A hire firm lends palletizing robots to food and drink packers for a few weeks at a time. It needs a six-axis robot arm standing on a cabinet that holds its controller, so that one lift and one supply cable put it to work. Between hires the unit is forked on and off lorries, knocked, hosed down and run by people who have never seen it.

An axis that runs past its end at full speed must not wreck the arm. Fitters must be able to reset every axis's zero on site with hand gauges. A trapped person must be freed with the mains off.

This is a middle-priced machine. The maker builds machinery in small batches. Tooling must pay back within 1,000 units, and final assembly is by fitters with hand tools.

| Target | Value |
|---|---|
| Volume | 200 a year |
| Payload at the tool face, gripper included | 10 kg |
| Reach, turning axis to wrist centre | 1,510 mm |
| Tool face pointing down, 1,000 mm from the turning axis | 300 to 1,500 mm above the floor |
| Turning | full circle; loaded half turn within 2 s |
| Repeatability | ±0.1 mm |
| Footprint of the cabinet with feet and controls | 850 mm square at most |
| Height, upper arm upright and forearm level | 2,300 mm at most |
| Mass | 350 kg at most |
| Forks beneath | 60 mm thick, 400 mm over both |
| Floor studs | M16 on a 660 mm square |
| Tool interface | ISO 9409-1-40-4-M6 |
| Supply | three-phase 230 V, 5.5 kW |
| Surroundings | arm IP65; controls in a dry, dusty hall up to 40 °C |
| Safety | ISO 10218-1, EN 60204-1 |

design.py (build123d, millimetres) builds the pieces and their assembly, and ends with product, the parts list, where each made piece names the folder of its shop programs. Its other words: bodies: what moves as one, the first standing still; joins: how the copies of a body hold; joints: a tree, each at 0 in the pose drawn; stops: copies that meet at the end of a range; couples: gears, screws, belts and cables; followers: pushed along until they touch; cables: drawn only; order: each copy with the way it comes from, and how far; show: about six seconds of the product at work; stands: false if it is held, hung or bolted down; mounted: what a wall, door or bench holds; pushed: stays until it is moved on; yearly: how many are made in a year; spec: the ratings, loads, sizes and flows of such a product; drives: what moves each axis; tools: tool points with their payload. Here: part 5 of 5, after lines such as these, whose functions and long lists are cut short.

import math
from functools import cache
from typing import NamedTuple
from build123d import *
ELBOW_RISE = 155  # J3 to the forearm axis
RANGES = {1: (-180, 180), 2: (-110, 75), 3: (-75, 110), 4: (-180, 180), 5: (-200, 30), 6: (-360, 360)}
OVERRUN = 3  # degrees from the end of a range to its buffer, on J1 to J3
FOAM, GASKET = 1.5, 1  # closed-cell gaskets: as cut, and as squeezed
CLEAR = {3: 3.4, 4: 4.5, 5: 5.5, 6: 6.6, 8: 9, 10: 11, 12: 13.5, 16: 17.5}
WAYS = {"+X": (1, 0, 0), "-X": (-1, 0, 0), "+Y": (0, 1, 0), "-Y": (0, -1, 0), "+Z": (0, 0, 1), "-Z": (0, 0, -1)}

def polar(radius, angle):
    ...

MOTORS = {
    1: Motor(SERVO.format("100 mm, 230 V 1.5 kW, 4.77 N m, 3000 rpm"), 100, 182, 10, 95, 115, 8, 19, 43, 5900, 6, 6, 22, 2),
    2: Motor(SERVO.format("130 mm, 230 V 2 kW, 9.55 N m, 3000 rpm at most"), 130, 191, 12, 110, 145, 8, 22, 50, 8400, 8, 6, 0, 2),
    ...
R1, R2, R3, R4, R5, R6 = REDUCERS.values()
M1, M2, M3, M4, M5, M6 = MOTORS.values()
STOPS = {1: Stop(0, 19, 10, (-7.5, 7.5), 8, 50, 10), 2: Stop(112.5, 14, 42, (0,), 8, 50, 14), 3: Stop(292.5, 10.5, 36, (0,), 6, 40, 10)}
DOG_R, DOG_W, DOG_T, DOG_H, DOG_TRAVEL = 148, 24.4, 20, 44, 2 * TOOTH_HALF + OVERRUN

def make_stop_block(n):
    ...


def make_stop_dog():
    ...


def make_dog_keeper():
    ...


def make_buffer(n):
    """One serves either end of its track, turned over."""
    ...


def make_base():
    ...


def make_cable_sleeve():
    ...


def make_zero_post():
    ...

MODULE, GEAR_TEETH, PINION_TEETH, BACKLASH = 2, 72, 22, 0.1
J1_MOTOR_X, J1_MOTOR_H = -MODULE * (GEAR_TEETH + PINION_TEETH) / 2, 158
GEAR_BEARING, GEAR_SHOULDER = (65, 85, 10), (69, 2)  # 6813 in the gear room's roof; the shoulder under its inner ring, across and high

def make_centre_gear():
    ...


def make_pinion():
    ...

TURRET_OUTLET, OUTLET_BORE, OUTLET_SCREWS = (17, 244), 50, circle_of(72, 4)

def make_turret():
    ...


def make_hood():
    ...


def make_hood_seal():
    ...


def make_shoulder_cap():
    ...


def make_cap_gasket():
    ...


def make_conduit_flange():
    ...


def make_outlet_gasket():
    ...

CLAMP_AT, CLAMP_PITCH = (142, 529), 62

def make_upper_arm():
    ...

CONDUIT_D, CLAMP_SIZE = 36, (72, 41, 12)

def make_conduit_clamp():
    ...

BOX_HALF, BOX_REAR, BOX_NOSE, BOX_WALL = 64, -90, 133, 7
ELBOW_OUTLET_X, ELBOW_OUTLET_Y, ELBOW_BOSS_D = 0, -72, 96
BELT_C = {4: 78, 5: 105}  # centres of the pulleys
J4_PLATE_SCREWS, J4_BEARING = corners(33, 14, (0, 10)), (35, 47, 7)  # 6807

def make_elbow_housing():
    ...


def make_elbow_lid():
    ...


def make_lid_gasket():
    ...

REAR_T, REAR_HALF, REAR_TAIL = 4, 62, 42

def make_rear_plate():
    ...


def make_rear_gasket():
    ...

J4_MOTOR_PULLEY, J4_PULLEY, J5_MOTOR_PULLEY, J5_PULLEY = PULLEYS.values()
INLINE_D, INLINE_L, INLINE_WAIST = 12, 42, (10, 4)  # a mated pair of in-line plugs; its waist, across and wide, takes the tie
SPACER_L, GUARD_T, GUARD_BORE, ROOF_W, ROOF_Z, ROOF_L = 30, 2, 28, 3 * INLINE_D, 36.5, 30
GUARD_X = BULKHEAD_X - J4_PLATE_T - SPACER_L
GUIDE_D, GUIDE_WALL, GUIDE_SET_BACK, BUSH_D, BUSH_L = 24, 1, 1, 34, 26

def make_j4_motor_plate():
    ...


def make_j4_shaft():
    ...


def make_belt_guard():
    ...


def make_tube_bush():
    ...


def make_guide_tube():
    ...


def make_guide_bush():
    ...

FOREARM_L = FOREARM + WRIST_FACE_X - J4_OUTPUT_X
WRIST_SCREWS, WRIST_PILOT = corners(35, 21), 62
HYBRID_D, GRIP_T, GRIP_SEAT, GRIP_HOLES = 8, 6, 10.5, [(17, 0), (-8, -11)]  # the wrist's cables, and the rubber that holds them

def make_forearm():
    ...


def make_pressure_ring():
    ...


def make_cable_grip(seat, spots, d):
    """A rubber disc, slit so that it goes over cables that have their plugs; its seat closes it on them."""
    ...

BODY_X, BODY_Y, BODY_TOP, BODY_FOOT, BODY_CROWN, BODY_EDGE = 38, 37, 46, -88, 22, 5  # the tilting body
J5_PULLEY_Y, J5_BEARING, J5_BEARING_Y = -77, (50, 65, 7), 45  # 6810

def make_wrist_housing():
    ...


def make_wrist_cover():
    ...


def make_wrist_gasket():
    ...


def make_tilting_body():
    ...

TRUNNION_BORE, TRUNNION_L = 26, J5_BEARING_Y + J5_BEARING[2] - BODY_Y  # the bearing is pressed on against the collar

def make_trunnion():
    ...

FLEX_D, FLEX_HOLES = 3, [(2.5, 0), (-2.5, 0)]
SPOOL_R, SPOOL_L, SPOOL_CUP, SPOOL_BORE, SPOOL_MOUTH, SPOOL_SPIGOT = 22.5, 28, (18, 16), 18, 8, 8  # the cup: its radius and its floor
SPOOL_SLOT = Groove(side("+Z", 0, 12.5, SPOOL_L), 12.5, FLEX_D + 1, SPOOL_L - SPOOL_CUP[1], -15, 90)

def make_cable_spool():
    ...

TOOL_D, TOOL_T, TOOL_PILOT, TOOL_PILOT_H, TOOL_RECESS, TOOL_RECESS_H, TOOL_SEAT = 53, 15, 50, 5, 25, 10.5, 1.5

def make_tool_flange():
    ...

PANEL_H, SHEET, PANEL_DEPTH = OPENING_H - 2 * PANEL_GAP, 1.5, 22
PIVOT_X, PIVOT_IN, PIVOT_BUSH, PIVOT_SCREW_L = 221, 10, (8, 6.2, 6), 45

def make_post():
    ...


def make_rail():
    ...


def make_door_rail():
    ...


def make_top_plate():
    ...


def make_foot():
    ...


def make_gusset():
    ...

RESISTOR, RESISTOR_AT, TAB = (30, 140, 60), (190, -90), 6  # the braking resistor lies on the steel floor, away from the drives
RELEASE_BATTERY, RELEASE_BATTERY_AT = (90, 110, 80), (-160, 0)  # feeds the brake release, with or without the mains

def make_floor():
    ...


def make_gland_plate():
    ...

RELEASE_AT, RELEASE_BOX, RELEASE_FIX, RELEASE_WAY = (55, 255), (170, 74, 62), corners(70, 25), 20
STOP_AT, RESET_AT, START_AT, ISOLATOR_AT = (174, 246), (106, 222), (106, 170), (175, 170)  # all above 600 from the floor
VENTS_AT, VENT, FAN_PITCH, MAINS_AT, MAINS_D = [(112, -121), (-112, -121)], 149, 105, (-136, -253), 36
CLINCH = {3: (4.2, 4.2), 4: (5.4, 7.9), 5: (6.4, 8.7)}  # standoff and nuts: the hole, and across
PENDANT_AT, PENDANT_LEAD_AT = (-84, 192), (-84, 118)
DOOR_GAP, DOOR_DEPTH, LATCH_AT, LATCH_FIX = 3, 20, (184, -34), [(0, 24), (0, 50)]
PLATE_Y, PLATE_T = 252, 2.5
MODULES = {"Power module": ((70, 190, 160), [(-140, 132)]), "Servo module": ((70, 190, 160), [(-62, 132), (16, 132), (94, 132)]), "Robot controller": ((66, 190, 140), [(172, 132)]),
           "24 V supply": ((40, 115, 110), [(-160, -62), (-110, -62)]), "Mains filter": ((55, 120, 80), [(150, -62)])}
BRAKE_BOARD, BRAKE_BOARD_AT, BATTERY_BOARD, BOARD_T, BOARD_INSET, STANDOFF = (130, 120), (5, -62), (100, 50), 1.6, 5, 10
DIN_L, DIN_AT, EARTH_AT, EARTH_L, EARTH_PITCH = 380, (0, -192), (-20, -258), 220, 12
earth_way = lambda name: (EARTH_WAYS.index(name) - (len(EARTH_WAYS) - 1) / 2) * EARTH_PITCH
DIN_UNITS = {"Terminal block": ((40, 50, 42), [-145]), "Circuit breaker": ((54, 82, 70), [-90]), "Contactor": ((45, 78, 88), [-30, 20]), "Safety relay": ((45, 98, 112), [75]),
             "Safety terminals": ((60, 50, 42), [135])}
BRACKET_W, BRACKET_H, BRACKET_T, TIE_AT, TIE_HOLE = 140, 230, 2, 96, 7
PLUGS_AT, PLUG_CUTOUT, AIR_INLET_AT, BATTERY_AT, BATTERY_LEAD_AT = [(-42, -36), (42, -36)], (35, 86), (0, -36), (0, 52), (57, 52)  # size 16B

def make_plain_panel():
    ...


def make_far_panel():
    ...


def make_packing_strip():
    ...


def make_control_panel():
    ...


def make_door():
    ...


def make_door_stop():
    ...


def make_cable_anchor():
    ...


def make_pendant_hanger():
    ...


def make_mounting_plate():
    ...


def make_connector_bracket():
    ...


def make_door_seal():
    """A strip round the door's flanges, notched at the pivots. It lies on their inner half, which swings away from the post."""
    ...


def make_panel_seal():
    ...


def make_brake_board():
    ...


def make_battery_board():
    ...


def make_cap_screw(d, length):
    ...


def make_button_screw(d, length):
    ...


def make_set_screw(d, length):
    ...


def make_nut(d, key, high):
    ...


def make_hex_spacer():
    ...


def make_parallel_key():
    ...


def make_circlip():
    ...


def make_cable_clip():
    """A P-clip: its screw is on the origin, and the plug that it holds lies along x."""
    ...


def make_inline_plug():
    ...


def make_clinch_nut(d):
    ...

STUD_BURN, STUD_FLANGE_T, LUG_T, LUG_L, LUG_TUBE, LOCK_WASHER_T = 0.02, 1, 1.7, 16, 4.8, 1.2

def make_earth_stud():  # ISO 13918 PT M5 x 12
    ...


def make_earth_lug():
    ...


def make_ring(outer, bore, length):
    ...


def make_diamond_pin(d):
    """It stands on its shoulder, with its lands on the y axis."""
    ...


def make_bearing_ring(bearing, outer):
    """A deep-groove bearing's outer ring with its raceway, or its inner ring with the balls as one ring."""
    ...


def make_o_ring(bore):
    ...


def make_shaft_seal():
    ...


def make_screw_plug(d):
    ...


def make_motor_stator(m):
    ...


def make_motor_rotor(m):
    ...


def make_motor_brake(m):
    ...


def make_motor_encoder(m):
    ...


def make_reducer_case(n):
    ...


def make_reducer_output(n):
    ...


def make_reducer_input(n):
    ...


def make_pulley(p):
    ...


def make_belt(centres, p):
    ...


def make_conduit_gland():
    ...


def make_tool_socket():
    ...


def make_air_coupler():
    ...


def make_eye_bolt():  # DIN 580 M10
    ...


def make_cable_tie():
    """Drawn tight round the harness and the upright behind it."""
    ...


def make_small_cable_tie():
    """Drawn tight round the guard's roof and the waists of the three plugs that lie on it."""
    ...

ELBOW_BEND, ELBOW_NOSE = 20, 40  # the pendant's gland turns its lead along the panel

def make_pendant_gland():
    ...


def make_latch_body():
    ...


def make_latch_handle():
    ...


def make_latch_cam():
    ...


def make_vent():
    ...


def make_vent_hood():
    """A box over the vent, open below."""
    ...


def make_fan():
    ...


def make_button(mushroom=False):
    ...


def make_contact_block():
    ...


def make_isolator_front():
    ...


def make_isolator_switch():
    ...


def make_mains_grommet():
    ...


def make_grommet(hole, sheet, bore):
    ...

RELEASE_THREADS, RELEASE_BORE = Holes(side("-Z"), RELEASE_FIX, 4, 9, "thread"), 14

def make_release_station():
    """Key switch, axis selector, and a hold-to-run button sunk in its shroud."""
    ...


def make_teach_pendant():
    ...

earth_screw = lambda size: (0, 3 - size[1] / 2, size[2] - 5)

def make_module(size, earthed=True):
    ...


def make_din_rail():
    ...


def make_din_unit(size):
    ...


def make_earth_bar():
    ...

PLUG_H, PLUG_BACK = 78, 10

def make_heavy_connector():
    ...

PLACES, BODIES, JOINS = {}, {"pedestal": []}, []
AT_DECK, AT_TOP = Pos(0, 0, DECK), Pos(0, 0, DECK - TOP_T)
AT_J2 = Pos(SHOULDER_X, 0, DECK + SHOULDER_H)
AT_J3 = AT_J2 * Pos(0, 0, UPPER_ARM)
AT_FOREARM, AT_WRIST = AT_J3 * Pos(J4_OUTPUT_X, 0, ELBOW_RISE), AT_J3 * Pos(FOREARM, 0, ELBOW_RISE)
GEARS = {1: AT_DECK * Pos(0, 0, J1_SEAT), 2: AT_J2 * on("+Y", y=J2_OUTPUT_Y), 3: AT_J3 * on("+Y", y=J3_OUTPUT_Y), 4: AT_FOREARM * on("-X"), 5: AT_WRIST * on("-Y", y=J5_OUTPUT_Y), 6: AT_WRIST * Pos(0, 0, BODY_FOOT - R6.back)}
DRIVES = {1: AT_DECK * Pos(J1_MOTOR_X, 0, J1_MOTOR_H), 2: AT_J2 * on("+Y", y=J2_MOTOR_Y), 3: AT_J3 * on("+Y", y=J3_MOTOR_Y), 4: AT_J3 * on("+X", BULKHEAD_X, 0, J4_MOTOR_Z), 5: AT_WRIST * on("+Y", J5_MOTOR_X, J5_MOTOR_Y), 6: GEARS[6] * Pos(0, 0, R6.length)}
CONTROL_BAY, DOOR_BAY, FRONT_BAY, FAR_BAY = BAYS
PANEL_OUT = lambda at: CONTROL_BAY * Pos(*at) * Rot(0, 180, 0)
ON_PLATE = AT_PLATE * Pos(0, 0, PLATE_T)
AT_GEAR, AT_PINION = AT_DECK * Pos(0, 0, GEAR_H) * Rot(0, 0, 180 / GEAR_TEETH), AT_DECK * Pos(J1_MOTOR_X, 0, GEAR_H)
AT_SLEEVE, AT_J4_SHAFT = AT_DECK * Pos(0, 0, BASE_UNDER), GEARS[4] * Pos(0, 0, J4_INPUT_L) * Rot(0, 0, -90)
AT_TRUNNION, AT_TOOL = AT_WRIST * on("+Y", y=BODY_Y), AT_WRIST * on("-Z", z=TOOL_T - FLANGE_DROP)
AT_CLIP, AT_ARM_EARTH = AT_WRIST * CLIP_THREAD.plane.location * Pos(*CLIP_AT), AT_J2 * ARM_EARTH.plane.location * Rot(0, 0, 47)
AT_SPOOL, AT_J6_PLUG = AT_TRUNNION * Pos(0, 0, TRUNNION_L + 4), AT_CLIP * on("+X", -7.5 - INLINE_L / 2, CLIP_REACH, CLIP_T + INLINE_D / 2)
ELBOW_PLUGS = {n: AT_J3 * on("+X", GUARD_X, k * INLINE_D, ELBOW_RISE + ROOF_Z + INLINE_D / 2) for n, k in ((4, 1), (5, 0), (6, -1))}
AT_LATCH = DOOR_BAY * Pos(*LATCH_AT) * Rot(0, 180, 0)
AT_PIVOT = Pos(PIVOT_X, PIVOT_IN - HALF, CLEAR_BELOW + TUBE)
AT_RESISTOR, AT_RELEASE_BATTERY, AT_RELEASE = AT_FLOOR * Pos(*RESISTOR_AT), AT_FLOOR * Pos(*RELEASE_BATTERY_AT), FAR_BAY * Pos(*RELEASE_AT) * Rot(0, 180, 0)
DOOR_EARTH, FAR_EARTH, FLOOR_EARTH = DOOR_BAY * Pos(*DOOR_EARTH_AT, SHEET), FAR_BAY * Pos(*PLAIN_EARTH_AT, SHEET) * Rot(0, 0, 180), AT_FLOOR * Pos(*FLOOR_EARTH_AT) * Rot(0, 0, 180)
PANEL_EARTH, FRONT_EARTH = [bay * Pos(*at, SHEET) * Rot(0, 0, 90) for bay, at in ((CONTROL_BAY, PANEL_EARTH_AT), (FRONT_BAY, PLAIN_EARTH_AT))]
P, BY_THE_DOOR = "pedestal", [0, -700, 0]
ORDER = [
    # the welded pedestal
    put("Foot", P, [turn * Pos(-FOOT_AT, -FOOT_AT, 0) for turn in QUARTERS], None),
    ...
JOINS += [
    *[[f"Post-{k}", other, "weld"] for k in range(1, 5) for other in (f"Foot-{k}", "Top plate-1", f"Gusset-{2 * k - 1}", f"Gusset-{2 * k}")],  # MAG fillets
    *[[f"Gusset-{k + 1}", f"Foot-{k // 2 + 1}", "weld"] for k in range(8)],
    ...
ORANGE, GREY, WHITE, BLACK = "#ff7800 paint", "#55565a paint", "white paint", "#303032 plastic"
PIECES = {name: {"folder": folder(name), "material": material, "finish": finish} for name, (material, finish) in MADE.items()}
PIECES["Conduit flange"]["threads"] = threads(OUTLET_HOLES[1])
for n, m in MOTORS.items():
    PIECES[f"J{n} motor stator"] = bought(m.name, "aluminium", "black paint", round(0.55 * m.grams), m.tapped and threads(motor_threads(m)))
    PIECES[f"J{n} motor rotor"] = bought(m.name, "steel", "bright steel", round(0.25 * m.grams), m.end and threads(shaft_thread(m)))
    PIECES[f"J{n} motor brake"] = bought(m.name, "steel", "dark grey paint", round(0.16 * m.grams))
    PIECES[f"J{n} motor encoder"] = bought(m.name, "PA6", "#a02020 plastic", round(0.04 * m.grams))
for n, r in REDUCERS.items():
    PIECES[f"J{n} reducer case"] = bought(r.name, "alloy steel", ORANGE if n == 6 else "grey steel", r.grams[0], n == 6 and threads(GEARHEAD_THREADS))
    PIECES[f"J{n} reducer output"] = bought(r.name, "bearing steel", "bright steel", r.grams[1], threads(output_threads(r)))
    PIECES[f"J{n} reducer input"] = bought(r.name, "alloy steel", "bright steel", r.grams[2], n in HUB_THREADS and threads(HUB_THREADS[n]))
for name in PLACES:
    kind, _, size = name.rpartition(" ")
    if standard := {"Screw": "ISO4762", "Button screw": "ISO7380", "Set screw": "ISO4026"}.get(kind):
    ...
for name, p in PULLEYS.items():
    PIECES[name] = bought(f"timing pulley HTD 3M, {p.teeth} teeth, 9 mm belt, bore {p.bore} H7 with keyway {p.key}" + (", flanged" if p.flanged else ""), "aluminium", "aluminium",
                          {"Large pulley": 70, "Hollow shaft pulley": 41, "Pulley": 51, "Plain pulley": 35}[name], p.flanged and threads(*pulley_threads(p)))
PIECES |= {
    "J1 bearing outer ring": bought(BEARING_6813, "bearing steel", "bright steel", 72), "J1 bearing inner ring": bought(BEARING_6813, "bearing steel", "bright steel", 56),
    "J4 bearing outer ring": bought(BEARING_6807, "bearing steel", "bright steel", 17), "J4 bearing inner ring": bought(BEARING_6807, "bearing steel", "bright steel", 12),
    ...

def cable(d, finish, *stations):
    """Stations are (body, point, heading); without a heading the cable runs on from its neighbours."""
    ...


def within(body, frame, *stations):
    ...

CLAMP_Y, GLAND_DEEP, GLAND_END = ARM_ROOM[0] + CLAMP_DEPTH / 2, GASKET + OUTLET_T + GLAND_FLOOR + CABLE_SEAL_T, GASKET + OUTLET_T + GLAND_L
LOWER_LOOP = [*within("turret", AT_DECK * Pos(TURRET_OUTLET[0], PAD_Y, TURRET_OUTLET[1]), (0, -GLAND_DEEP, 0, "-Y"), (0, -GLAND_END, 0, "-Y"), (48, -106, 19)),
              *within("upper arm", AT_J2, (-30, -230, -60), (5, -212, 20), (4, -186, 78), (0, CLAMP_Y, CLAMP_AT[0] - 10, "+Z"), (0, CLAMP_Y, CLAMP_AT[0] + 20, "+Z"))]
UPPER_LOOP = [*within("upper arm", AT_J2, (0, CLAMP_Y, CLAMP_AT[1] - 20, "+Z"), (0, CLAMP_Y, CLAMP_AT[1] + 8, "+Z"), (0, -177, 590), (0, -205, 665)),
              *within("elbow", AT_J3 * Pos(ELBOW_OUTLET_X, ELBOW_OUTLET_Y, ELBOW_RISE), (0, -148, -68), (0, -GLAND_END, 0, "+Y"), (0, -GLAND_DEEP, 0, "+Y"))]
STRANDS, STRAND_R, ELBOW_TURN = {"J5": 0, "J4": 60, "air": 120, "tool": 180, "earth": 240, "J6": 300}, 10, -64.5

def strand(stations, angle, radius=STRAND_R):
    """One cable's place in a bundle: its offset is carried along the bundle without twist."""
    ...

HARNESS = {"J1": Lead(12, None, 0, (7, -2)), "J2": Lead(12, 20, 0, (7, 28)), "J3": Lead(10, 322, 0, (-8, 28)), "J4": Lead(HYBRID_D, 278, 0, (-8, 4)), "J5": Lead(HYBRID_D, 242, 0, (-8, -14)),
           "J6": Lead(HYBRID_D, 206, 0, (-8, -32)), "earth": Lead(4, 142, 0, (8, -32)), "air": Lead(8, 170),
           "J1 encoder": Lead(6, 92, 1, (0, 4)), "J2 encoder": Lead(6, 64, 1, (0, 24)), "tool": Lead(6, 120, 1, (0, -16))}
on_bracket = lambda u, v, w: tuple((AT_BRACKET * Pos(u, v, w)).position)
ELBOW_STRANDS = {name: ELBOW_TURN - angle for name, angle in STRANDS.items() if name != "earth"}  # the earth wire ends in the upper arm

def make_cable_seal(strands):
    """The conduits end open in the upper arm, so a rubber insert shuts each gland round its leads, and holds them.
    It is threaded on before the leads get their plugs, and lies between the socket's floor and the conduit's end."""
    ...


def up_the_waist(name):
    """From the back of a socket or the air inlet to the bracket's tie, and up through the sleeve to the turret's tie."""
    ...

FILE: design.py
OVER_THE_TIE = within("turret", AT_DECK, (6, -36, TURRET_OUTLET[1] + 8, (0.2, -1, 0)), (TURRET_OUTLET[0], -100, TURRET_OUTLET[1], "-Y"))


def to_the_elbow(name):
    bundle = [*OVER_THE_TIE, *LOWER_LOOP, *UPPER_LOOP, *within("elbow", AT_J3, (ELBOW_OUTLET_X, -70, ELBOW_RISE, "+Y"))]
    return up_the_waist(name) + (strand(bundle, STRANDS[name]) if name in STRANDS else strand(bundle, 0, 0))


def plug_end(body, plug, front, way, dy=0):
    return body, tuple((plug * Pos(0, 0, INLINE_L * front)).position + (0, dy, 0)), way


def to_its_plug(n, *loop):
    """A loop ahead of the bulkhead lets the plug be drawn out through the rear opening."""
    y, z = (AT_J3.inverse() * ELBOW_PLUGS[n]).position.Y, ELBOW_RISE + ROOF_Z + INLINE_D / 2
    return cable(HYBRID_D, POWER, *to_the_elbow(f"J{n}"), *within("elbow", AT_J3, *loop, (34, y, z, "-X")), plug_end("elbow", ELBOW_PLUGS[n], True, "-X"))


def through_j4(n, y):
    """From its plug on the guard's roof, round behind the guard, and forward through the guide tube."""
    start, bend = plug_end("elbow", ELBOW_PLUGS[n], False, "-X"), 3 * HYBRID_D
    top = ELBOW_RISE + ROOF_Z + INLINE_D / 2
    return [start, *within("elbow", AT_J3, (GUARD_X - bend - 1, (start[1][1] + 3 * y) / 4, top - bend, "-Z"), (GUARD_X, y, top + 0.5 - 2 * bend, "+X")), *within("forearm", AT_FOREARM, (BUSH_L + 8, y, 0, "+X"))]


def by_the_grip(k):
    return within("forearm", AT_FOREARM, *[(FOREARM_L - GRIP_SEAT + x, *GRIP_HOLES[k], "+X") for x in (0, GRIP_T)])


def j6_coil(k):
    """One of two leads, side by side: from the plug, two turns round the spool, through its slot and mouth and the trunnion's grip to the motor."""
    dy, top = (k - 0.5) * FLEX_D, BODY_Y + TRUNNION_L + 4 + SPOOL_CUP[1] + FLEX_D + 0.5
    radii, slot = (38, 38, 37.5, 36, 34, 33.5, 32.5, 29), SPOOL_SLOT.radius  # at each quarter turn
    coil = [(x, top - 3 * (1 - n / len(radii)) + dy, z) for n, radius in enumerate(radii) for x, z in [polar(radius, 270 + 90 * n)]]
    x = FLEX_HOLES[k][0]
    return [plug_end("forearm", AT_J6_PLUG, True, "+X", dy), *within("forearm", AT_WRIST, (*coil[0], "+X"), *coil[1:]),
            *within("wrist", AT_WRIST, (0, top + dy, -2 * slot, "+X"), (slot, top + dy, -slot, "+Z"), (x + 4, top + dy - 5, 0), (x, top - 20, 0, "-Y"), (x, BODY_Y + 3, 0, "-Y"), (x, 0.55 * M6.size, 0, "-Y"))]


def on_plate(x, z, depth):
    return tuple((ON_PLATE * Pos(x, z, depth)).position)


def terminal(name, copy=0, row=0, aside=0):
    """A terminal on the front of a unit of the controller; row: 1 above, -1 below."""
    if name in MODULES:
        (w, h, d), places = MODULES[name]
        return on_plate(places[copy][0] + aside, places[copy][1] + 0.35 * h * row, d)
    (w, h, d), places = DIN_UNITS[name]
    return on_plate(places[copy] + aside, DIN_AT[1] + 0.4 * h * row, 0.72 * d if row else d)


def lane(at):
    """Where a wire runs in front of its unit: the drives and the controller stand deeper than the rest."""
    return 76 if at[1] < 120 else 118


def leaving(a, y=None):
    return [(P, a, "-Y"), (P, (a[0], y or lane(a), a[2]), "-Y")]


def arriving(b):
    return [(P, (b[0], lane(b), b[2]), "+Y"), (P, b, "+Y")]


def wire(d, finish, a, b):
    span = Vector(b[0] - a[0], 0, b[2] - a[2])
    return cable(d, finish, *leaving(a), (P, ((a[0] + b[0]) / 2, min(lane(a), lane(b)) - min(span.length / 2, 24), (a[2] + b[2]) / 2), tuple(span)), *arriving(b))


def panel_wire(d, finish, at, depth, b):
    start = (CONTROL_BAY * Pos(*at, SHEET + depth)).position
    return cable(d, finish, (P, tuple(start), "+X"), (P, (-192, min(start.Y - 30, 60), start.Z - 8)), (P, (b[0] - 30, lane(b) - 32, (start.Z + 3 * b[2]) / 4)), *arriving(b))


def to_connector(d, finish, a, plug, du, dv):
    x, y, z = on_bracket(PLUGS_AT[plug][0] + du, PLUGS_AT[plug][1] + dv, BRACKET_T + PLUG_H)
    return cable(d, finish, *leaving(a), (P, (x + 24, lane(a) - 24, max((a[2] + z) / 2 + 30, z + 90))), (P, (x + 36, y, z + 36), "-Z"), (P, (x, y, z), "-X"))


def to_the_floor(d, finish, a, frame, at):
    """To a terminal on top of a unit that stands on the cabinet's floor."""
    x, y, z = (frame * Pos(*at)).position
    return cable(d, finish, *leaving(a), (P, (x - math.copysign(20, x), 60, max((a[2] + z) / 2, z) + 60)), (P, (x, y, z + 30), "-Z"), (P, (x, y, z), "-Z"))


def top_row(size, row):
    return 0, 0.35 * size[1] * row, size[2]


def to_resistor(d, finish, a, row):
    return to_the_floor(d, finish, a, AT_RESISTOR, top_row(RESISTOR, row))

def from_the_release(d, finish, angle, *stations):
    """Out of the station's back, through the mounting plate's grommet, and down in front of the drives."""
    x, y, z = (FAR_BAY * Pos(*RELEASE_AT) * Pos(*polar(3.6, angle))).position
    return cable(d, finish, (P, (x, y + 10, z), "-Y"), (P, (x, 100, z), "-Y"), (P, (x, 46, z - 70), "-Z"), *stations)


def earth_wire(way, name, copy=0):
    size, places = MODULES[name]
    u, v, depth = earth_screw(size)
    a, b = on_earth_bar(way), on_plate(places[copy][0] + u, places[copy][1] + v, depth)
    return cable(4, EARTH, *leaving(a), (P, (a[0], lane(a) - 16, a[2] + 16), "+Z"), (P, (b[0], lane(b) - 16, b[2] - 16), "+Z"), *arriving(b))


def on_lug(body, stud):
    heading = tuple(-Plane(stud).x_dir)
    return [(body, tuple((stud * Pos(LUG_L + back, 0, STUD_FLANGE_T + LUG_TUBE / 2 + rise)).position), heading) for back, rise in ((30, 3), (0, 0))]


POWER, SIGNAL, MAINS, LOW, EARTH = "#e06000 plastic", "#208040 plastic", "black rubber", "#2040a0 plastic", "#90b020 plastic"
on_brake_board = lambda x, y, up=0: on_plate(BRAKE_BOARD_AT[0] + x, BRAKE_BOARD_AT[1] + y, STANDOFF - PLATE_T + BOARD_T + up)
on_earth_bar = lambda way: on_plate(EARTH_AT[0] + earth_way(way), EARTH_AT[1], 11)
LEAD_V = PENDANT_LEAD_AT[1] - PENDANT_AT[1]
PENDANT_LEAD = [((-128, -89, 46), (0, 0.64, -0.77)), ((-148, -126, 42),), ((-122, -150, 32),), ((-90, -126, 23),), ((-72, -88, ELBOW_BEND),),  # from the pendant's boot to the gland
                ((-ELBOW_NOSE, LEAD_V, ELBOW_BEND), "-Y"), ((-ELBOW_BEND, LEAD_V, ELBOW_BEND), "-Y"), ((0, LEAD_V, 0), "+X"), ((0, LEAD_V, -20), "+X")]
CABLES = [
    cable(CONDUIT_D, BLACK, *LOWER_LOOP), cable(CONDUIT_D, BLACK, *UPPER_LOOP),
    cable(30, BLACK, *within("upper arm", AT_J2, (0, CLAMP_Y, CLAMP_AT[0] + 45, "+Z"), (0, CLAMP_Y, CLAMP_AT[1] - 20, "+Z"))),  # woven sleeve, between the two conduits
    # J1 and J2: power with brake, and encoder
    cable(HARNESS["J1"].d, POWER, *up_the_waist("J1"), *within("turret", AT_DECK, (-12, 26, 268), (J1_MOTOR_X + 11, 56, 291, "-X"))),
    cable(HARNESS["J1 encoder"].d, SIGNAL, *up_the_waist("J1 encoder"), *within("turret", AT_DECK, (0, 22, 250), (-18, 42, 305), (J1_MOTOR_X + 8, 45, 324, "-X"))),
    cable(HARNESS["J2"].d, POWER, *up_the_waist("J2"), *within("turret", AT_J2, (-126, 6, -75), (-84, 36, -10), (-75, 92, 0, "+Y"))),
    cable(HARNESS["J2 encoder"].d, SIGNAL, *up_the_waist("J2 encoder"), *within("turret", AT_J2, (-142, 20, -70), (-82, 50, 22), (-74, 112, 30, "+Y"), (-62, 140, 8, "-Z"))),
    # J3 to J6, the tool's signals and its air, and the upper arm's earth
    cable(HARNESS["J3"].d, POWER, *to_the_elbow("J3"), *within("elbow", AT_J3, (0, -42, 126), (-30, -42, 110), (-63, -32, 105), (-72, -12, 72), (-62, 4, 36), (-48, 24, 6), (-45, 57.6, 0, "+Y"))),
    to_its_plug(4, (32, -39, 140, "+X"), (76, -25, 178)), to_its_plug(5, (36, -40, 150, "+X"), (68, -24, 179)), to_its_plug(6, (36, -42, 160, "+X"), (61, -29, 182)),
    cable(6, POWER, plug_end("elbow", ELBOW_PLUGS[4], False, "-X"),
          *within("elbow", AT_J3, (-79, 13, 178, "-Z"), (-79, 15, 146, "-Z"), (-68, 38, 117), (-36, 45, 110, "+X"), (-6, 45, 110, "+X"), (24, 20, 112), (56.5, 0, 112, "+X"))),
    cable(HYBRID_D, POWER, *through_j4(5, HYBRID_D / 2), *by_the_grip(0), *within("forearm", AT_WRIST, (-143, 18, 0, "+X"))),
    cable(HYBRID_D, POWER, *through_j4(6, -HYBRID_D / 2), *by_the_grip(1), *within("forearm", AT_WRIST, (-140, 18, -11, "+Y"), (-139, 45, -13, "+Y"), (-113, 71.5, -23, (1, 0, -0.15))), plug_end("forearm", AT_J6_PLUG, False, "+X")),
    cable(FLEX_D, POWER, *j6_coil(0)), cable(FLEX_D, SIGNAL, *j6_coil(1)),
    cable(HARNESS["tool"].d, SIGNAL, *to_the_elbow("tool"), *within("elbow", AT_J3, (-3, -46, 180), (-21, -37, 194), (-48, -26, 188), (BOX_REAR - GASKET - REAR_T + 14, -24, 177, "-X"))),
    cable(HARNESS["air"].d, "#3090e0 plastic", *to_the_elbow("air"), *within("elbow", AT_J3, (4, -40, 160), (12, -27, 194), (8, 0, 206), (-16, 27, 200), (-52, 28, 188), (-83, 27, 177, "-X"))),
    cable(HARNESS["earth"].d, EARTH, *up_the_waist("earth"), *strand([*OVER_THE_TIE, *LOWER_LOOP], STRANDS["earth"]), *within("upper arm", AT_J2, (26, -154, 186, "+X"), (51, -146, 163, "-Z")),
          *on_lug("upper arm", AT_ARM_EARTH * Pos(0, 0, -STUD_FLANGE_T))),
    # drives to the connectors
    *[to_connector(12, POWER, terminal("Servo module", k, -1, -8), 0, *polar(13, 90 * k)) for k in range(3)],
    *[to_connector(7, SIGNAL, terminal("Servo module", k, -1, 10), 1, *polar(10, 90 * k)) for k in range(3)],
    to_connector(7, LOW, on_brake_board(0, -53), 0, 0, -13), to_connector(4, EARTH, on_earth_bar("arm"), 0, 0, 0), to_connector(6, SIGNAL, terminal("Robot controller", 0, -1, -12), 1, 0, -10),
    cable(4, LOW, (P, on_bracket(37, BATTERY_AT[1], STANDOFF + BOARD_T + 6), "+X"), (P, on_bracket(*BATTERY_LEAD_AT, STANDOFF + 10), "-X"), (P, on_bracket(*BATTERY_LEAD_AT, -6), "-X"),
          (P, on_bracket(55, 24, -28), "-Z"), (P, on_bracket(52, -2, BRACKET_T - PLUG_BACK), "+X")),
    # mains
    panel_wire(8, MAINS, (ISOLATOR_AT[0] - 8, ISOLATOR_AT[1] + 12), 62, terminal("Terminal block", 0, 1)), panel_wire(8, MAINS, (ISOLATOR_AT[0] - 8, ISOLATOR_AT[1] - 12), 62, terminal("Circuit breaker", 0, 1)),
    wire(8, MAINS, terminal("Circuit breaker", 0, -1), terminal("Mains filter", 0, -1)), wire(8, MAINS, terminal("Mains filter", 0, 1), terminal("Contactor", 1, 1)),
    wire(8, MAINS, terminal("Contactor", 1, -1), terminal("Contactor", 0, -1)), wire(8, MAINS, terminal("Contactor", 0, 1), terminal("Power module", 0, -1)),
    *[wire(5, MAINS, terminal("Mains filter", 0, 0, 8 * k), terminal("24 V supply", k, -1)) for k in range(2)],
    to_resistor(6, MAINS, terminal("Power module", 0, -1, 14), 1),
    wire(7, "red plastic", terminal("Power module", 0, 1, 10), terminal("Servo module", 0, 1, -10)), *[wire(7, "red plastic", terminal("Servo module", k, 1, 10), terminal("Servo module", k + 1, 1, -10)) for k in range(2)],
    wire(4, EARTH, terminal("Terminal block", 0, -1), on_earth_bar("terminals")), earth_wire("power module", "Power module"), earth_wire("filter", "Mains filter"),
    *[earth_wire(f"drive {k + 1}", "Servo module", k) for k in range(3)], *[earth_wire(f"supply {k + 1}", "24 V supply", k) for k in range(2)],
    to_the_floor(4, EARTH, on_earth_bar("resistor"), AT_RESISTOR, earth_screw(RESISTOR)),
    cable(4, EARTH, *leaving(on_earth_bar("door")), (P, (110, 84, 165)), (P, (140, -40, 165)), (P, (110, -200, 235)), *on_lug("door", DOOR_EARTH)),
    cable(4, EARTH, *leaving(on_earth_bar("control panel")), (P, (-200, 30, 290)), *on_lug(P, PANEL_EARTH)),
    cable(4, EARTH, *leaving(on_earth_bar("front panel")), (P, (150, 92, 200)), (P, (226, 10, 260)), *on_lug(P, FRONT_EARTH)),
    cable(4, EARTH, *leaving(on_earth_bar("far panel"), 205), (P, (-47, 188, 170)), (P, (-62, 205, 155), "+Y"), (P, (-56, 246, 154)), (P, (-26, 263, 163)), *on_lug(P, FAR_EARTH)),
    cable(4, EARTH, *leaving(on_earth_bar("frame"), 205), *on_lug(P, FLOOR_EARTH)),
    # 24 V, signals and the stop circuit
    wire(5, LOW, terminal("24 V supply", 0, 1), terminal("Robot controller", 0, -1, 12)), wire(4, LOW, terminal("24 V supply"), terminal("Safety relay", 0, 1, -6)),
    wire(5, LOW, terminal("24 V supply", 1), terminal("Safety relay", 0, -1, -6)), wire(5, LOW, terminal("Safety relay", 0, -1, 6), on_brake_board(-57, 22)),
    # the brake release: the battery's charge, its feed to the key, the six brakes with their return, and the key's opening contacts
    to_the_floor(5, LOW, terminal("24 V supply", 1, 1), AT_RELEASE_BATTERY, top_row(RELEASE_BATTERY, 1)),
    from_the_release(5, LOW, 210, (P, (-70, 48, 470)), *[(P, tuple((AT_RELEASE_BATTERY * Pos(*top_row(RELEASE_BATTERY, 0)) * Pos(0, 0, up)).position), "-Z") for up in (30, 0)]),
    from_the_release(6, LOW, 90, (P, (-20, 56, 440)), *arriving(on_brake_board(-57, -13, 10))),
    from_the_release(5, "yellow plastic", 330, (P, (120, 56, 380)), *arriving(terminal("Safety terminals", 0, 1))),
    wire(5, LOW, terminal("24 V supply", 0, 1, 8), terminal("Power module")), wire(5, LOW, terminal("Power module", 0, 0, 14), terminal("Servo module", 0, 0, -18)),  # the drives' control supply
    wire(5, "yellow plastic", terminal("Safety relay", 0, 1, 14), terminal("Servo module", 2, -1, 18)),  # safe torque off
    *[wire(6, "yellow plastic", terminal("Servo module", k, 0, 18), terminal("Servo module", k + 1, 0, -18)) for k in range(2)],  # both go on from drive to drive
    wire(8, "yellow plastic", terminal("Safety terminals", 0, -1), terminal("Safety relay", 0, -1, 16)), wire(7, SIGNAL, terminal("Safety terminals", 0, 1, 14), terminal("Robot controller", 0, 1)),
    to_resistor(4, "yellow plastic", terminal("Safety relay", 0, 0, 16), 0),
    wire(6, SIGNAL, terminal("Robot controller", 0, -1), on_brake_board(0, 53)), *[wire(4, LOW, terminal("Safety relay", 0, 0, 8 * k - 4), terminal("Contactor", k)) for k in range(2)],
    wire(5, SIGNAL, terminal("Robot controller", 0, 0, -10), terminal("Servo module", 2, 0, 10)), *[wire(5, SIGNAL, terminal("Servo module", k + 1, 0, -10), terminal("Servo module", k, 0, 10)) for k in range(2)],
    wire(4, LOW, terminal("Robot controller", 0, 0, 10), terminal("Safety relay", 0, 1, 6)),
    panel_wire(5, "yellow plastic", STOP_AT, 45, terminal("Safety relay", 0, 1)), panel_wire(4, LOW, RESET_AT, 45, terminal("Safety relay", 0, -1)), panel_wire(4, LOW, START_AT, 45, terminal("Robot controller")),
    *[cable(2, finish, (P, tuple((CONTROL_BAY * Pos(VENTS_AT[1][0] + 58, VENTS_AT[1][1] + dz, SHEET + 38)).position), "+X"), *arriving(terminal("24 V supply", 0, 0, dz - 8))) for finish, dz in (("red plastic", 2), (LOW, -2))],
    cable(8, MAINS, *[(P, tuple((PANEL_OUT(PENDANT_AT) * Pos(*at)).position), *heading) for at, *heading in PENDANT_LEAD], (P, (-120, 20, 500)), (P, (70, 74, 400)), *arriving(terminal("Safety terminals", 0, 1, -14))),
]


def copies(name, piece):
    return [place * piece for place in PLACES[name]]


if __name__ == "__main__":
    assembly = Compound(children=[
        *copies("Foot", make_foot()),  # Foot
        *copies("Post", make_post()),  # Post
        *copies("Gusset", make_gusset()),  # Gusset
        *copies("Door rail", make_door_rail()),  # Door rail
        *copies("Rail", make_rail()),  # Rail
        *copies("Floor", make_floor()),  # Floor
        *copies("Top plate", make_top_plate()),  # Top plate
        *copies("Zero post", make_zero_post()),  # Zero post
        *copies("Turret", make_turret()),  # Turret
        *copies("Centre gear", make_centre_gear()),  # Centre gear
        *copies("Base", make_base()),  # Base
        *copies("Cable sleeve", make_cable_sleeve()),  # Cable sleeve
        *copies("Pinion", make_pinion()),  # Pinion
        *copies("Cable anchor", make_cable_anchor()),  # Cable anchor
        *copies("Upper arm", make_upper_arm()),  # Upper arm
        *copies("Conduit clamp", make_conduit_clamp()),  # Conduit clamp
        *copies("Elbow housing", make_elbow_housing()),  # Elbow housing
        *copies("J4 shaft", make_j4_shaft()),  # J4 shaft
        *copies("J4 motor plate", make_j4_motor_plate()),  # J4 motor plate
        *copies("Forearm", make_forearm()),  # Forearm
        *copies("Guide bush", make_guide_bush()),  # Guide bush
        *copies("Guide tube", make_guide_tube()),  # Guide tube
        *copies("Wrist housing", make_wrist_housing()),  # Wrist housing
        *copies("Tilting body", make_tilting_body()),  # Tilting body
        *copies("Trunnion", make_trunnion()),  # Trunnion
        *copies("Tool flange", make_tool_flange()),  # Tool flange
        *copies("Wrist gasket", make_wrist_gasket()),  # Wrist gasket
        *copies("Wrist cover", make_wrist_cover()),  # Wrist cover
        *copies("Rear gasket", make_rear_gasket()),  # Rear gasket
        *copies("Rear plate", make_rear_plate()),  # Rear plate
        *copies("Lid gasket", make_lid_gasket()),  # Lid gasket
        *copies("Elbow lid", make_elbow_lid()),  # Elbow lid
        *copies("Outlet gasket", make_outlet_gasket()),  # Outlet gasket
        *copies("Conduit flange", make_conduit_flange()),  # Conduit flange
        *copies("Cap gasket", make_cap_gasket()),  # Cap gasket
        *copies("Shoulder cap", make_shoulder_cap()),  # Shoulder cap
        *copies("Hood", make_hood()),  # Hood
        *copies("Plain panel", make_plain_panel()),  # Plain panel
        *copies("Mounting plate", make_mounting_plate()),  # Mounting plate
        *copies("Brake board", make_brake_board()),  # Brake board
        *copies("Connector bracket", make_connector_bracket()),  # Connector bracket
        *copies("Battery board", make_battery_board()),  # Battery board
        *copies("Control panel", make_control_panel()),  # Control panel
        *copies("Pendant hanger", make_pendant_hanger()),  # Pendant hanger
        *copies("Door stop", make_door_stop()),  # Door stop
        *copies("Door", make_door()),  # Door
        *copies("Gland plate", make_gland_plate()),  # Gland plate
        *copies("J1 striker", make_stop_block(1)),  # J1 striker
        *copies("J1 stop dog", make_stop_dog()),  # J1 stop dog
        *copies("J2 stop", make_stop_block(2)),  # J2 stop
        *copies("J3 stop", make_stop_block(3)),  # J3 stop
        *copies("Pressure ring", make_pressure_ring()),  # Pressure ring
        *copies("Belt guard", make_belt_guard()),  # Belt guard
        *copies("Tube bush", make_tube_bush()),  # Tube bush
        *copies("Forearm grip", make_cable_grip(WRIST_PILOT, GRIP_HOLES, HYBRID_D)),  # Forearm grip
        *copies("Trunnion grip", make_cable_grip(TRUNNION_BORE, FLEX_HOLES, FLEX_D)),  # Trunnion grip
        *copies("J1 buffer", make_buffer(1)),  # J1 buffer
        *copies("J2 buffer", make_buffer(2)),  # J2 buffer
        *copies("J3 buffer", make_buffer(3)),  # J3 buffer
        *copies("Dog keeper", make_dog_keeper()),  # Dog keeper
        *copies("Cable spool", make_cable_spool()),  # Cable spool
        *copies("Far panel", make_far_panel()),  # Far panel
        *copies("Packing strip", make_packing_strip()),  # Packing strip
        *copies("Turret cable seal", make_cable_seal(STRANDS)),  # Turret cable seal
        *copies("Elbow cable seal", make_cable_seal(ELBOW_STRANDS)),  # Elbow cable seal
        *copies("Earth stud", make_earth_stud()),  # Earth stud
        *copies("Earth lug", make_earth_lug()),  # Earth lug
        *copies("Lock washer", make_ring(9.2, 5.1, LOCK_WASHER_T)),  # Lock washer
        *copies("Nut", make_nut(5, 8, 4.7)),  # Nut
        *copies("Eye bolt", make_eye_bolt()),  # Eye bolt
        *copies("J1 reducer case", make_reducer_case(1)),  # J1 reducer case
        *copies("J1 reducer output", make_reducer_output(1)),  # J1 reducer output
        *copies("J1 reducer input", make_reducer_input(1)),  # J1 reducer input
        *copies("J1 shaft seal", make_shaft_seal()),  # J1 shaft seal
        *copies("J1 motor stator", make_motor_stator(M1)),  # J1 motor stator
        *copies("J1 motor brake", make_motor_brake(M1)),  # J1 motor brake
        *copies("J1 motor encoder", make_motor_encoder(M1)),  # J1 motor encoder
        *copies("J1 motor rotor", make_motor_rotor(M1)),  # J1 motor rotor
        *copies("Shaft washer", make_ring(26, CLEAR[6], 2)),  # Shaft washer
        *copies("J2 reducer case", make_reducer_case(2)),  # J2 reducer case
        *copies("J2 reducer output", make_reducer_output(2)),  # J2 reducer output
        *copies("J2 reducer input", make_reducer_input(2)),  # J2 reducer input
        *copies("J2 motor stator", make_motor_stator(M2)),  # J2 motor stator
        *copies("J2 motor brake", make_motor_brake(M2)),  # J2 motor brake
        *copies("J2 motor encoder", make_motor_encoder(M2)),  # J2 motor encoder
        *copies("J2 motor rotor", make_motor_rotor(M2)),  # J2 motor rotor
        *copies("J3 reducer case", make_reducer_case(3)),  # J3 reducer case
        *copies("J3 reducer output", make_reducer_output(3)),  # J3 reducer output
        *copies("J3 reducer input", make_reducer_input(3)),  # J3 reducer input
        *copies("J3 motor stator", make_motor_stator(M3)),  # J3 motor stator
        *copies("J3 motor brake", make_motor_brake(M3)),  # J3 motor brake
        *copies("J3 motor encoder", make_motor_encoder(M3)),  # J3 motor encoder
        *copies("J3 motor rotor", make_motor_rotor(M3)),  # J3 motor rotor
        *copies("J4 reducer case", make_reducer_case(4)),  # J4 reducer case
        *copies("J4 reducer output", make_reducer_output(4)),  # J4 reducer output
        *copies("J4 reducer input", make_reducer_input(4)),  # J4 reducer input
        *copies("J4 bearing outer ring", make_bearing_ring(J4_BEARING, outer=True)),  # J4 bearing outer ring
        *copies("J4 bearing inner ring", make_bearing_ring(J4_BEARING, outer=False)),  # J4 bearing inner ring
        *copies("J4 motor stator", make_motor_stator(M4)),  # J4 motor stator
        *copies("J4 motor brake", make_motor_brake(M4)),  # J4 motor brake
        *copies("J4 motor encoder", make_motor_encoder(M4)),  # J4 motor encoder
        *copies("J4 motor rotor", make_motor_rotor(M4)),  # J4 motor rotor
        *copies("Large pulley", make_pulley(J4_MOTOR_PULLEY)),  # Large pulley
        *copies("Pulley", make_pulley(J5_MOTOR_PULLEY)),  # Pulley
        *copies("Hollow shaft pulley", make_pulley(J4_PULLEY)),  # Hollow shaft pulley
        *copies("J4 belt", make_belt(BELT_C[4], J4_PULLEY)),  # J4 belt
        *copies("J5 reducer case", make_reducer_case(5)),  # J5 reducer case
        *copies("J5 reducer output", make_reducer_output(5)),  # J5 reducer output
        *copies("J5 reducer input", make_reducer_input(5)),  # J5 reducer input
        *copies("Plain pulley", make_pulley(J5_PULLEY)),  # Plain pulley
        *copies("J5 bearing outer ring", make_bearing_ring(J5_BEARING, outer=True)),  # J5 bearing outer ring
        *copies("J5 bearing inner ring", make_bearing_ring(J5_BEARING, outer=False)),  # J5 bearing inner ring
        *copies("J5 motor stator", make_motor_stator(M5)),  # J5 motor stator
        *copies("J5 motor brake", make_motor_brake(M5)),  # J5 motor brake
        *copies("J5 motor encoder", make_motor_encoder(M5)),  # J5 motor encoder
        *copies("J5 motor rotor", make_motor_rotor(M5)),  # J5 motor rotor
        *copies("J5 belt", make_belt(BELT_C[5], J5_PULLEY)),  # J5 belt
        *copies("J6 reducer case", make_reducer_case(6)),  # J6 reducer case
        *copies("J6 reducer output", make_reducer_output(6)),  # J6 reducer output
        *copies("J6 reducer input", make_reducer_input(6)),  # J6 reducer input
        *copies("J6 motor stator", make_motor_stator(M6)),  # J6 motor stator
        *copies("J6 motor brake", make_motor_brake(M6)),  # J6 motor brake
        *copies("J6 motor encoder", make_motor_encoder(M6)),  # J6 motor encoder
        *copies("J6 motor rotor", make_motor_rotor(M6)),  # J6 motor rotor
        *copies("Cable tie", make_cable_tie()),  # Cable tie
        *copies("Air coupler", make_air_coupler()),  # Air coupler
        *copies("Thin nut", make_nut(12, 18, 6)),  # Thin nut
        *copies("Tool socket", make_tool_socket()),  # Tool socket
        *copies("Conduit gland", make_conduit_gland()),  # Conduit gland
        *copies("Hood seal", make_hood_seal()),  # Hood seal
        *copies("Door seal", make_door_seal()),  # Door seal
        *copies("Panel seal", make_panel_seal()),  # Panel seal
        *copies("Small cable tie", make_small_cable_tie()),  # Small cable tie
        *copies("Cable clip", make_cable_clip()),  # Cable clip
        *copies("In-line plug", make_inline_plug()),  # In-line plug
        *copies("Stop dowel 8", make_ring(STOPS[2].pin, 0, STOPS[2].pin_l)),  # Stop dowel 8
        *copies("Stop dowel 6", make_ring(STOPS[3].pin, 0, STOPS[3].pin_l)),  # Stop dowel 6
        *copies("J1 bearing outer ring", make_bearing_ring(GEAR_BEARING, outer=True)),  # J1 bearing outer ring
        *copies("J1 bearing inner ring", make_bearing_ring(GEAR_BEARING, outer=False)),  # J1 bearing inner ring
        *copies("Hex spacer", make_hex_spacer()),  # Hex spacer
        *copies("Parallel key", make_parallel_key()),  # Parallel key
        *copies("Circlip", make_circlip()),  # Circlip
        *copies("Large washer", make_ring(12, 4.3, 1)),  # Large washer
        *copies("Clinch nut M4", make_clinch_nut(4)),  # Clinch nut M4
        *copies("Standoff", make_ring(CLINCH[3][0], 3, STANDOFF)),  # Standoff
        *copies("Power module", make_module(MODULES["Power module"][0])),  # Power module
        *copies("Servo module", make_module(MODULES["Servo module"][0])),  # Servo module
        *copies("Robot controller", make_module(MODULES["Robot controller"][0], earthed=False)),  # Robot controller
        *copies("24 V supply", make_module(MODULES["24 V supply"][0])),  # 24 V supply
        *copies("Mains filter", make_module(MODULES["Mains filter"][0])),  # Mains filter
        *copies("Braking resistor", make_module(RESISTOR)),  # Braking resistor
        *copies("DIN rail", make_din_rail()),  # DIN rail
        *copies("Terminal block", make_din_unit(DIN_UNITS["Terminal block"][0])),  # Terminal block
        *copies("Circuit breaker", make_din_unit(DIN_UNITS["Circuit breaker"][0])),  # Circuit breaker
        *copies("Contactor", make_din_unit(DIN_UNITS["Contactor"][0])),  # Contactor
        *copies("Safety relay", make_din_unit(DIN_UNITS["Safety relay"][0])),  # Safety relay
        *copies("Safety terminals", make_din_unit(DIN_UNITS["Safety terminals"][0])),  # Safety terminals
        *copies("Earth bar", make_earth_bar()),  # Earth bar
        *copies("Heavy connector", make_heavy_connector()),  # Heavy connector
        *copies("Stop label", make_ring(60, 22.3, 2)),  # Stop label
        *copies("Emergency stop", make_button(mushroom=True)),  # Emergency stop
        *copies("Contact block", make_contact_block()),  # Contact block
        *copies("Reset button", make_button()),  # Reset button
        *copies("Start button", make_button()),  # Start button
        *copies("Isolator front", make_isolator_front()),  # Isolator front
        *copies("Isolator switch", make_isolator_switch()),  # Isolator switch
        *copies("Vent", make_vent()),  # Vent
        *copies("Vent hood", make_vent_hood()),  # Vent hood
        *copies("Fan", make_fan()),  # Fan
        *copies("Mains grommet", make_mains_grommet()),  # Mains grommet
        *copies("Lead grommet", make_grommet(TIE_HOLE, BRACKET_T, 4)),  # Lead grommet
        *copies("Plate grommet", make_grommet(RELEASE_WAY, PLATE_T, RELEASE_BORE)),  # Plate grommet
        *copies("Brake release", make_release_station()),  # Brake release
        *copies("Release battery", make_module(RELEASE_BATTERY, earthed=False)),  # Release battery
        *copies("Pendant gland", make_pendant_gland()),  # Pendant gland
        *copies("Gland nut", make_nut(16, 22, 5)),  # Gland nut
        *copies("Clinch nut M5", make_clinch_nut(5)),  # Clinch nut M5
        *copies("Door washer", make_ring(14, 8.2, DOOR_GAP)),  # Door washer
        *copies("Latch body", make_latch_body()),  # Latch body
        *copies("Latch handle", make_latch_handle()),  # Latch handle
        *copies("Pivot bush", make_ring(*PIVOT_BUSH)),  # Pivot bush
        *copies("Pivot screw", make_cap_screw(6, PIVOT_SCREW_L)),  # Pivot screw
        *copies("Latch cam", make_latch_cam()),  # Latch cam
        *copies("Cam washer", make_ring(12, 4.3, 1)),  # Cam washer
        *copies("Teach pendant", make_teach_pendant()),  # Teach pendant
        *copies("Dowel 10", make_ring(10, 0, 20)),  # Dowel 10
        *copies("Screw M6x30", make_cap_screw(6, 30)),  # Screw M6x30
        *copies("Screw M5x20", make_cap_screw(5, 20)),  # Screw M5x20

        *copies("O-ring 199", make_o_ring(199)),  # O-ring 199
        *copies("Screw M10x40", make_cap_screw(10, 40)),  # Screw M10x40
        *copies("O-ring 65", make_o_ring(65)),  # O-ring 65
        *copies("Screw M12x40", make_cap_screw(12, 40)),  # Screw M12x40
        *copies("O-ring 55", make_o_ring(55)),  # O-ring 55
        *copies("Screw M5x16", make_cap_screw(5, 16)),  # Screw M5x16
        *copies("Screw M16x35", make_cap_screw(16, 35)),  # Screw M16x35
        *copies("Screw M6x16", make_cap_screw(6, 16)),  # Screw M6x16
        *copies("Screw M8x20", make_cap_screw(8, 20)),  # Screw M8x20
        *copies("Screw M4x8", make_cap_screw(4, 8)),  # Screw M4x8
        *copies("Grease plug M16", make_screw_plug(16)),  # Grease plug M16
        *copies("Grease plug M12", make_screw_plug(12)),  # Grease plug M12
        *copies("O-ring 160", make_o_ring(160)),  # O-ring 160
        *copies("Screw M8x40", make_cap_screw(8, 40)),  # Screw M8x40
        *copies("O-ring 114", make_o_ring(114)),  # O-ring 114
        *copies("Screw M8x25", make_cap_screw(8, 25)),  # Screw M8x25
        *copies("Screw M6x20", make_cap_screw(6, 20)),  # Screw M6x20
        *copies("Grease plug M8", make_screw_plug(8)),  # Grease plug M8
        *copies("O-ring 42", make_o_ring(42)),  # O-ring 42
        *copies("Screw M12x50", make_cap_screw(12, 50)),  # Screw M12x50
        *copies("Screw M4x12", make_cap_screw(4, 12)),  # Screw M4x12
        *copies("O-ring 124", make_o_ring(124)),  # O-ring 124
        *copies("Screw M6x35", make_cap_screw(6, 35)),  # Screw M6x35
        *copies("O-ring 74", make_o_ring(74)),  # O-ring 74
        *copies("Grease plug M6", make_screw_plug(6)),  # Grease plug M6
        *copies("O-ring 36", make_o_ring(36)),  # O-ring 36
        *copies("Diamond pin 10", make_diamond_pin(10)),  # Diamond pin 10
        *copies("Diamond pin 8", make_diamond_pin(8)),  # Diamond pin 8
        *copies("Screw M10x35", make_cap_screw(10, 35)),  # Screw M10x35
        *copies("Screw M3x10", make_cap_screw(3, 10)),  # Screw M3x10
        *copies("Screw M3x16", make_cap_screw(3, 16)),  # Screw M3x16
        *copies("Screw M4x10", make_cap_screw(4, 10)),  # Screw M4x10
        *copies("Set screw M5x6", make_set_screw(5, 6)),  # Set screw M5x6
        *copies("Set screw M8x10", make_set_screw(8, 10)),  # Set screw M8x10
        *copies("Set screw M4x6", make_set_screw(4, 6)),  # Set screw M4x6
        *copies("Dowel 4", make_ring(4, 0, 8)),  # Dowel 4
        *copies("Screw M4x20", make_cap_screw(4, 20)),  # Screw M4x20
        *copies("Screw M4x16", make_cap_screw(4, 16)),  # Screw M4x16
        *copies("Screw M3x25", make_cap_screw(3, 25)),  # Screw M3x25
        *copies("Screw M3x12", make_cap_screw(3, 12)),  # Screw M3x12
        *copies("Screw M6x25", make_cap_screw(6, 25)),  # Screw M6x25
        *copies("Button screw M3x8", make_button_screw(3, 8)),  # Button screw M3x8
        *copies("Button screw M5x12", make_button_screw(5, 12)),  # Button screw M5x12
        *copies("Button screw M4x10", make_button_screw(4, 10)),  # Button screw M4x10
        *copies("Button screw M4x12", make_button_screw(4, 12)),  # Button screw M4x12
        *copies("Button screw M4x6", make_button_screw(4, 6)),  # Button screw M4x6
        *copies("Button screw M4x8", make_button_screw(4, 8)),  # Button screw M4x8
        *copies("Screw M3x6", make_cap_screw(3, 6)),  # Screw M3x6
        *copies("Screw M4x6", make_cap_screw(4, 6)),  # Screw M4x6
        *copies("Screw M4x45", make_cap_screw(4, 45)),  # Screw M4x45
        *copies("Button screw M5x8", make_button_screw(5, 8)),  # Button screw M5x8
        *copies("Button screw M5x10", make_button_screw(5, 10)),  # Button screw M5x10
        *copies("Dowel 3", make_ring(3, 0, 6)),  # Dowel 3
        *copies("Screw M10x50", make_cap_screw(10, 50)),  # Screw M10x50
        *copies("Screw M8x80", make_cap_screw(8, 80)),  # Screw M8x80
        *copies("Screw M6x70", make_cap_screw(6, 70)),  # Screw M6x70
        *copies("Screw M5x10", make_cap_screw(5, 10)),  # Screw M5x10
        *copies("Screw M5x25", make_cap_screw(5, 25)),  # Screw M5x25
    ])

point = lambda frame, *at: [round(c, 3) for c in (frame * Pos(*at)).position]
axis_of = lambda frame: [round(c, 3) for c in Plane(frame).z_dir]


def hinge(name, on_body, moves, frame, axis=None, **more):
    return {"name": name, "type": "hinge", "on": on_body, "moves": moves, "at": point(frame, 0, 0, 0), "axis": list(WAYS[axis]) if axis else axis_of(frame), **more}


def unit_couple(n, follows, ratio):
    return {"follows": follows, "drive": f"J{n}", "ratio": ratio, "between": [f"J{n} reducer input-1", f"J{n} reducer output-1"], "unit": True}


DOOR_SWING = 114
RATINGS = {1: (450, 1350, 148), 2: (784, 1960, 148), 3: (167, 412, 297), 4: (39, 98, 450), 5: (29, 56, 225), 6: (10, 30, 450)}  # the lesser of motor and reducer
product = {
    "name": "Six-axis palletizing robot, 10 kg, 1,510 mm, on its controller pedestal",
    "yearly": 200,
    "pieces": PIECES,
    "bodies": BODIES,
    "joins": JOINS,
    "joints": [
        hinge("J1", P, "turret", GEARS[1], range=list(RANGES[1])),
        hinge("J2", "turret", "upper arm", GEARS[2], "-Y", range=list(RANGES[2])),
        hinge("J3", "upper arm", "elbow", GEARS[3], "-Y", range=list(RANGES[3])),
        hinge("J4", "elbow", "forearm", GEARS[4], "+X", range=list(RANGES[4])),
        hinge("J5", "forearm", "wrist", GEARS[5], "+Y", range=list(RANGES[5])),
        hinge("J6", "wrist", "tool", GEARS[6], range=list(RANGES[6])),
        hinge("J1 centre gear", "turret", "J1 centre gear", AT_GEAR),
        hinge("stop dog", P, "stop dog", AT_DECK, range=[-DOG_TRAVEL, DOG_TRAVEL]),
        hinge("J4 shaft", "elbow", "J4 shaft", AT_J4_SHAFT, "+X"),
        hinge("J5 input", "forearm", "J5 input", GEARS[5], "+Y"),
        *[hinge(f"J{n} rotor", body, f"J{n} rotor", DRIVES[n]) for n, body in zip(MOTORS, ("turret", "turret", "elbow", "elbow", "forearm", "wrist"))],
        hinge("door", P, "door", AT_PIVOT, range=[0, DOOR_SWING], after={"latch": 90}),
        hinge("latch", "door", "latch", AT_LATCH, holds_by=["Latch handle-1", "Latch body-1"]),
    ],
    "stops": [
        *[{"joint": "stop dog", "at": s * DOG_TRAVEL, "between": ["J1 stop dog-1", f"J1 buffer-{k}"]} for s, k in ((-1, 1), (1, 2))],  # J1 stands at 183 degrees there
        *[{"joint": f"J{n}", "at": end + math.copysign(OVERRUN, end), "between": [f"J{n} stop-1", f"J{n} buffer-{k}"]} for n, order in ((2, (1, 2)), (3, (2, 1))) for end, k in zip(RANGES[n], order)],
        {"joint": "door", "at": 0, "between": ["Door-1", "Door stop-1"]}, {"joint": "door", "at": DOOR_SWING, "between": ["Door-1", "Post-2"]},
    ],
    "followers": [{"joint": "stop dog", "between": ["J1 stop dog-1", "J1 striker-1"], "pushed": True}],
    "couples": [
        unit_couple(1, "J1 centre gear", -R1.ratio),
        {"follows": "J1 rotor", "drive": "J1 centre gear", "ratio": -GEAR_TEETH / PINION_TEETH, "between": ["Pinion-1", "Centre gear-1"]},
        unit_couple(2, "J2 rotor", -R2.ratio), unit_couple(3, "J3 rotor", R3.ratio), unit_couple(4, "J4 shaft", -R4.ratio), unit_couple(5, "J5 input", -R5.ratio), unit_couple(6, "J6 rotor", -R6.ratio),
        {"follows": "J4 rotor", "drive": "J4 shaft", "between": ["Large pulley-1", "Hollow shaft pulley-1"], "belt": "J4 belt-1"},
        {"follows": "J5 rotor", "drive": "J5 input", "between": ["Pulley-1", "Plain pulley-1"], "belt": "J5 belt-1"},
    ],
    "drives": [{"joint": f"J{n}", "by": [f"J{n} motor stator-1", f"J{n} motor rotor-1"], "rated": rated, "peak": peak, "speed": speed, "brake": True} for n, (rated, peak, speed) in RATINGS.items()],
    "tools": [{"on": "Tool flange-1", "at": point(AT_TOOL, 0, 0, TOOL_T), "payload_kg": 10}],
    "cables": CABLES,
    "order": ORDER,
    "show": [
        {"move": {"J1": -60, "J2": -45, "J3": 5, "J5": -40, "J6": 60}, "seconds": 1},
        {"move": {"J2": -20, "J3": 10, "J5": -10}, "seconds": 0.6},
        {"move": {"J1": 125, "J4": 25, "J6": -120}, "seconds": 2},
        {"move": {"J2": -70, "J3": 15, "J4": 0, "J5": -55, "J6": -215}, "seconds": 0.8},
        {"move": {"J2": -15, "J3": 20, "J4": -90, "J5": -90}, "seconds": 0.8},
        {"move": {"J1": 0, "J2": 0, "J3": 0, "J4": 0, "J5": 0, "J6": 0}, "seconds": 1.4},
    ],
    "stands": False,
    "mounted": [f"Foot-{k}" for k in range(1, 5)],
    "spec": {"grams": 195000 + 101000, "volts": 230, "watts": 5500},
}
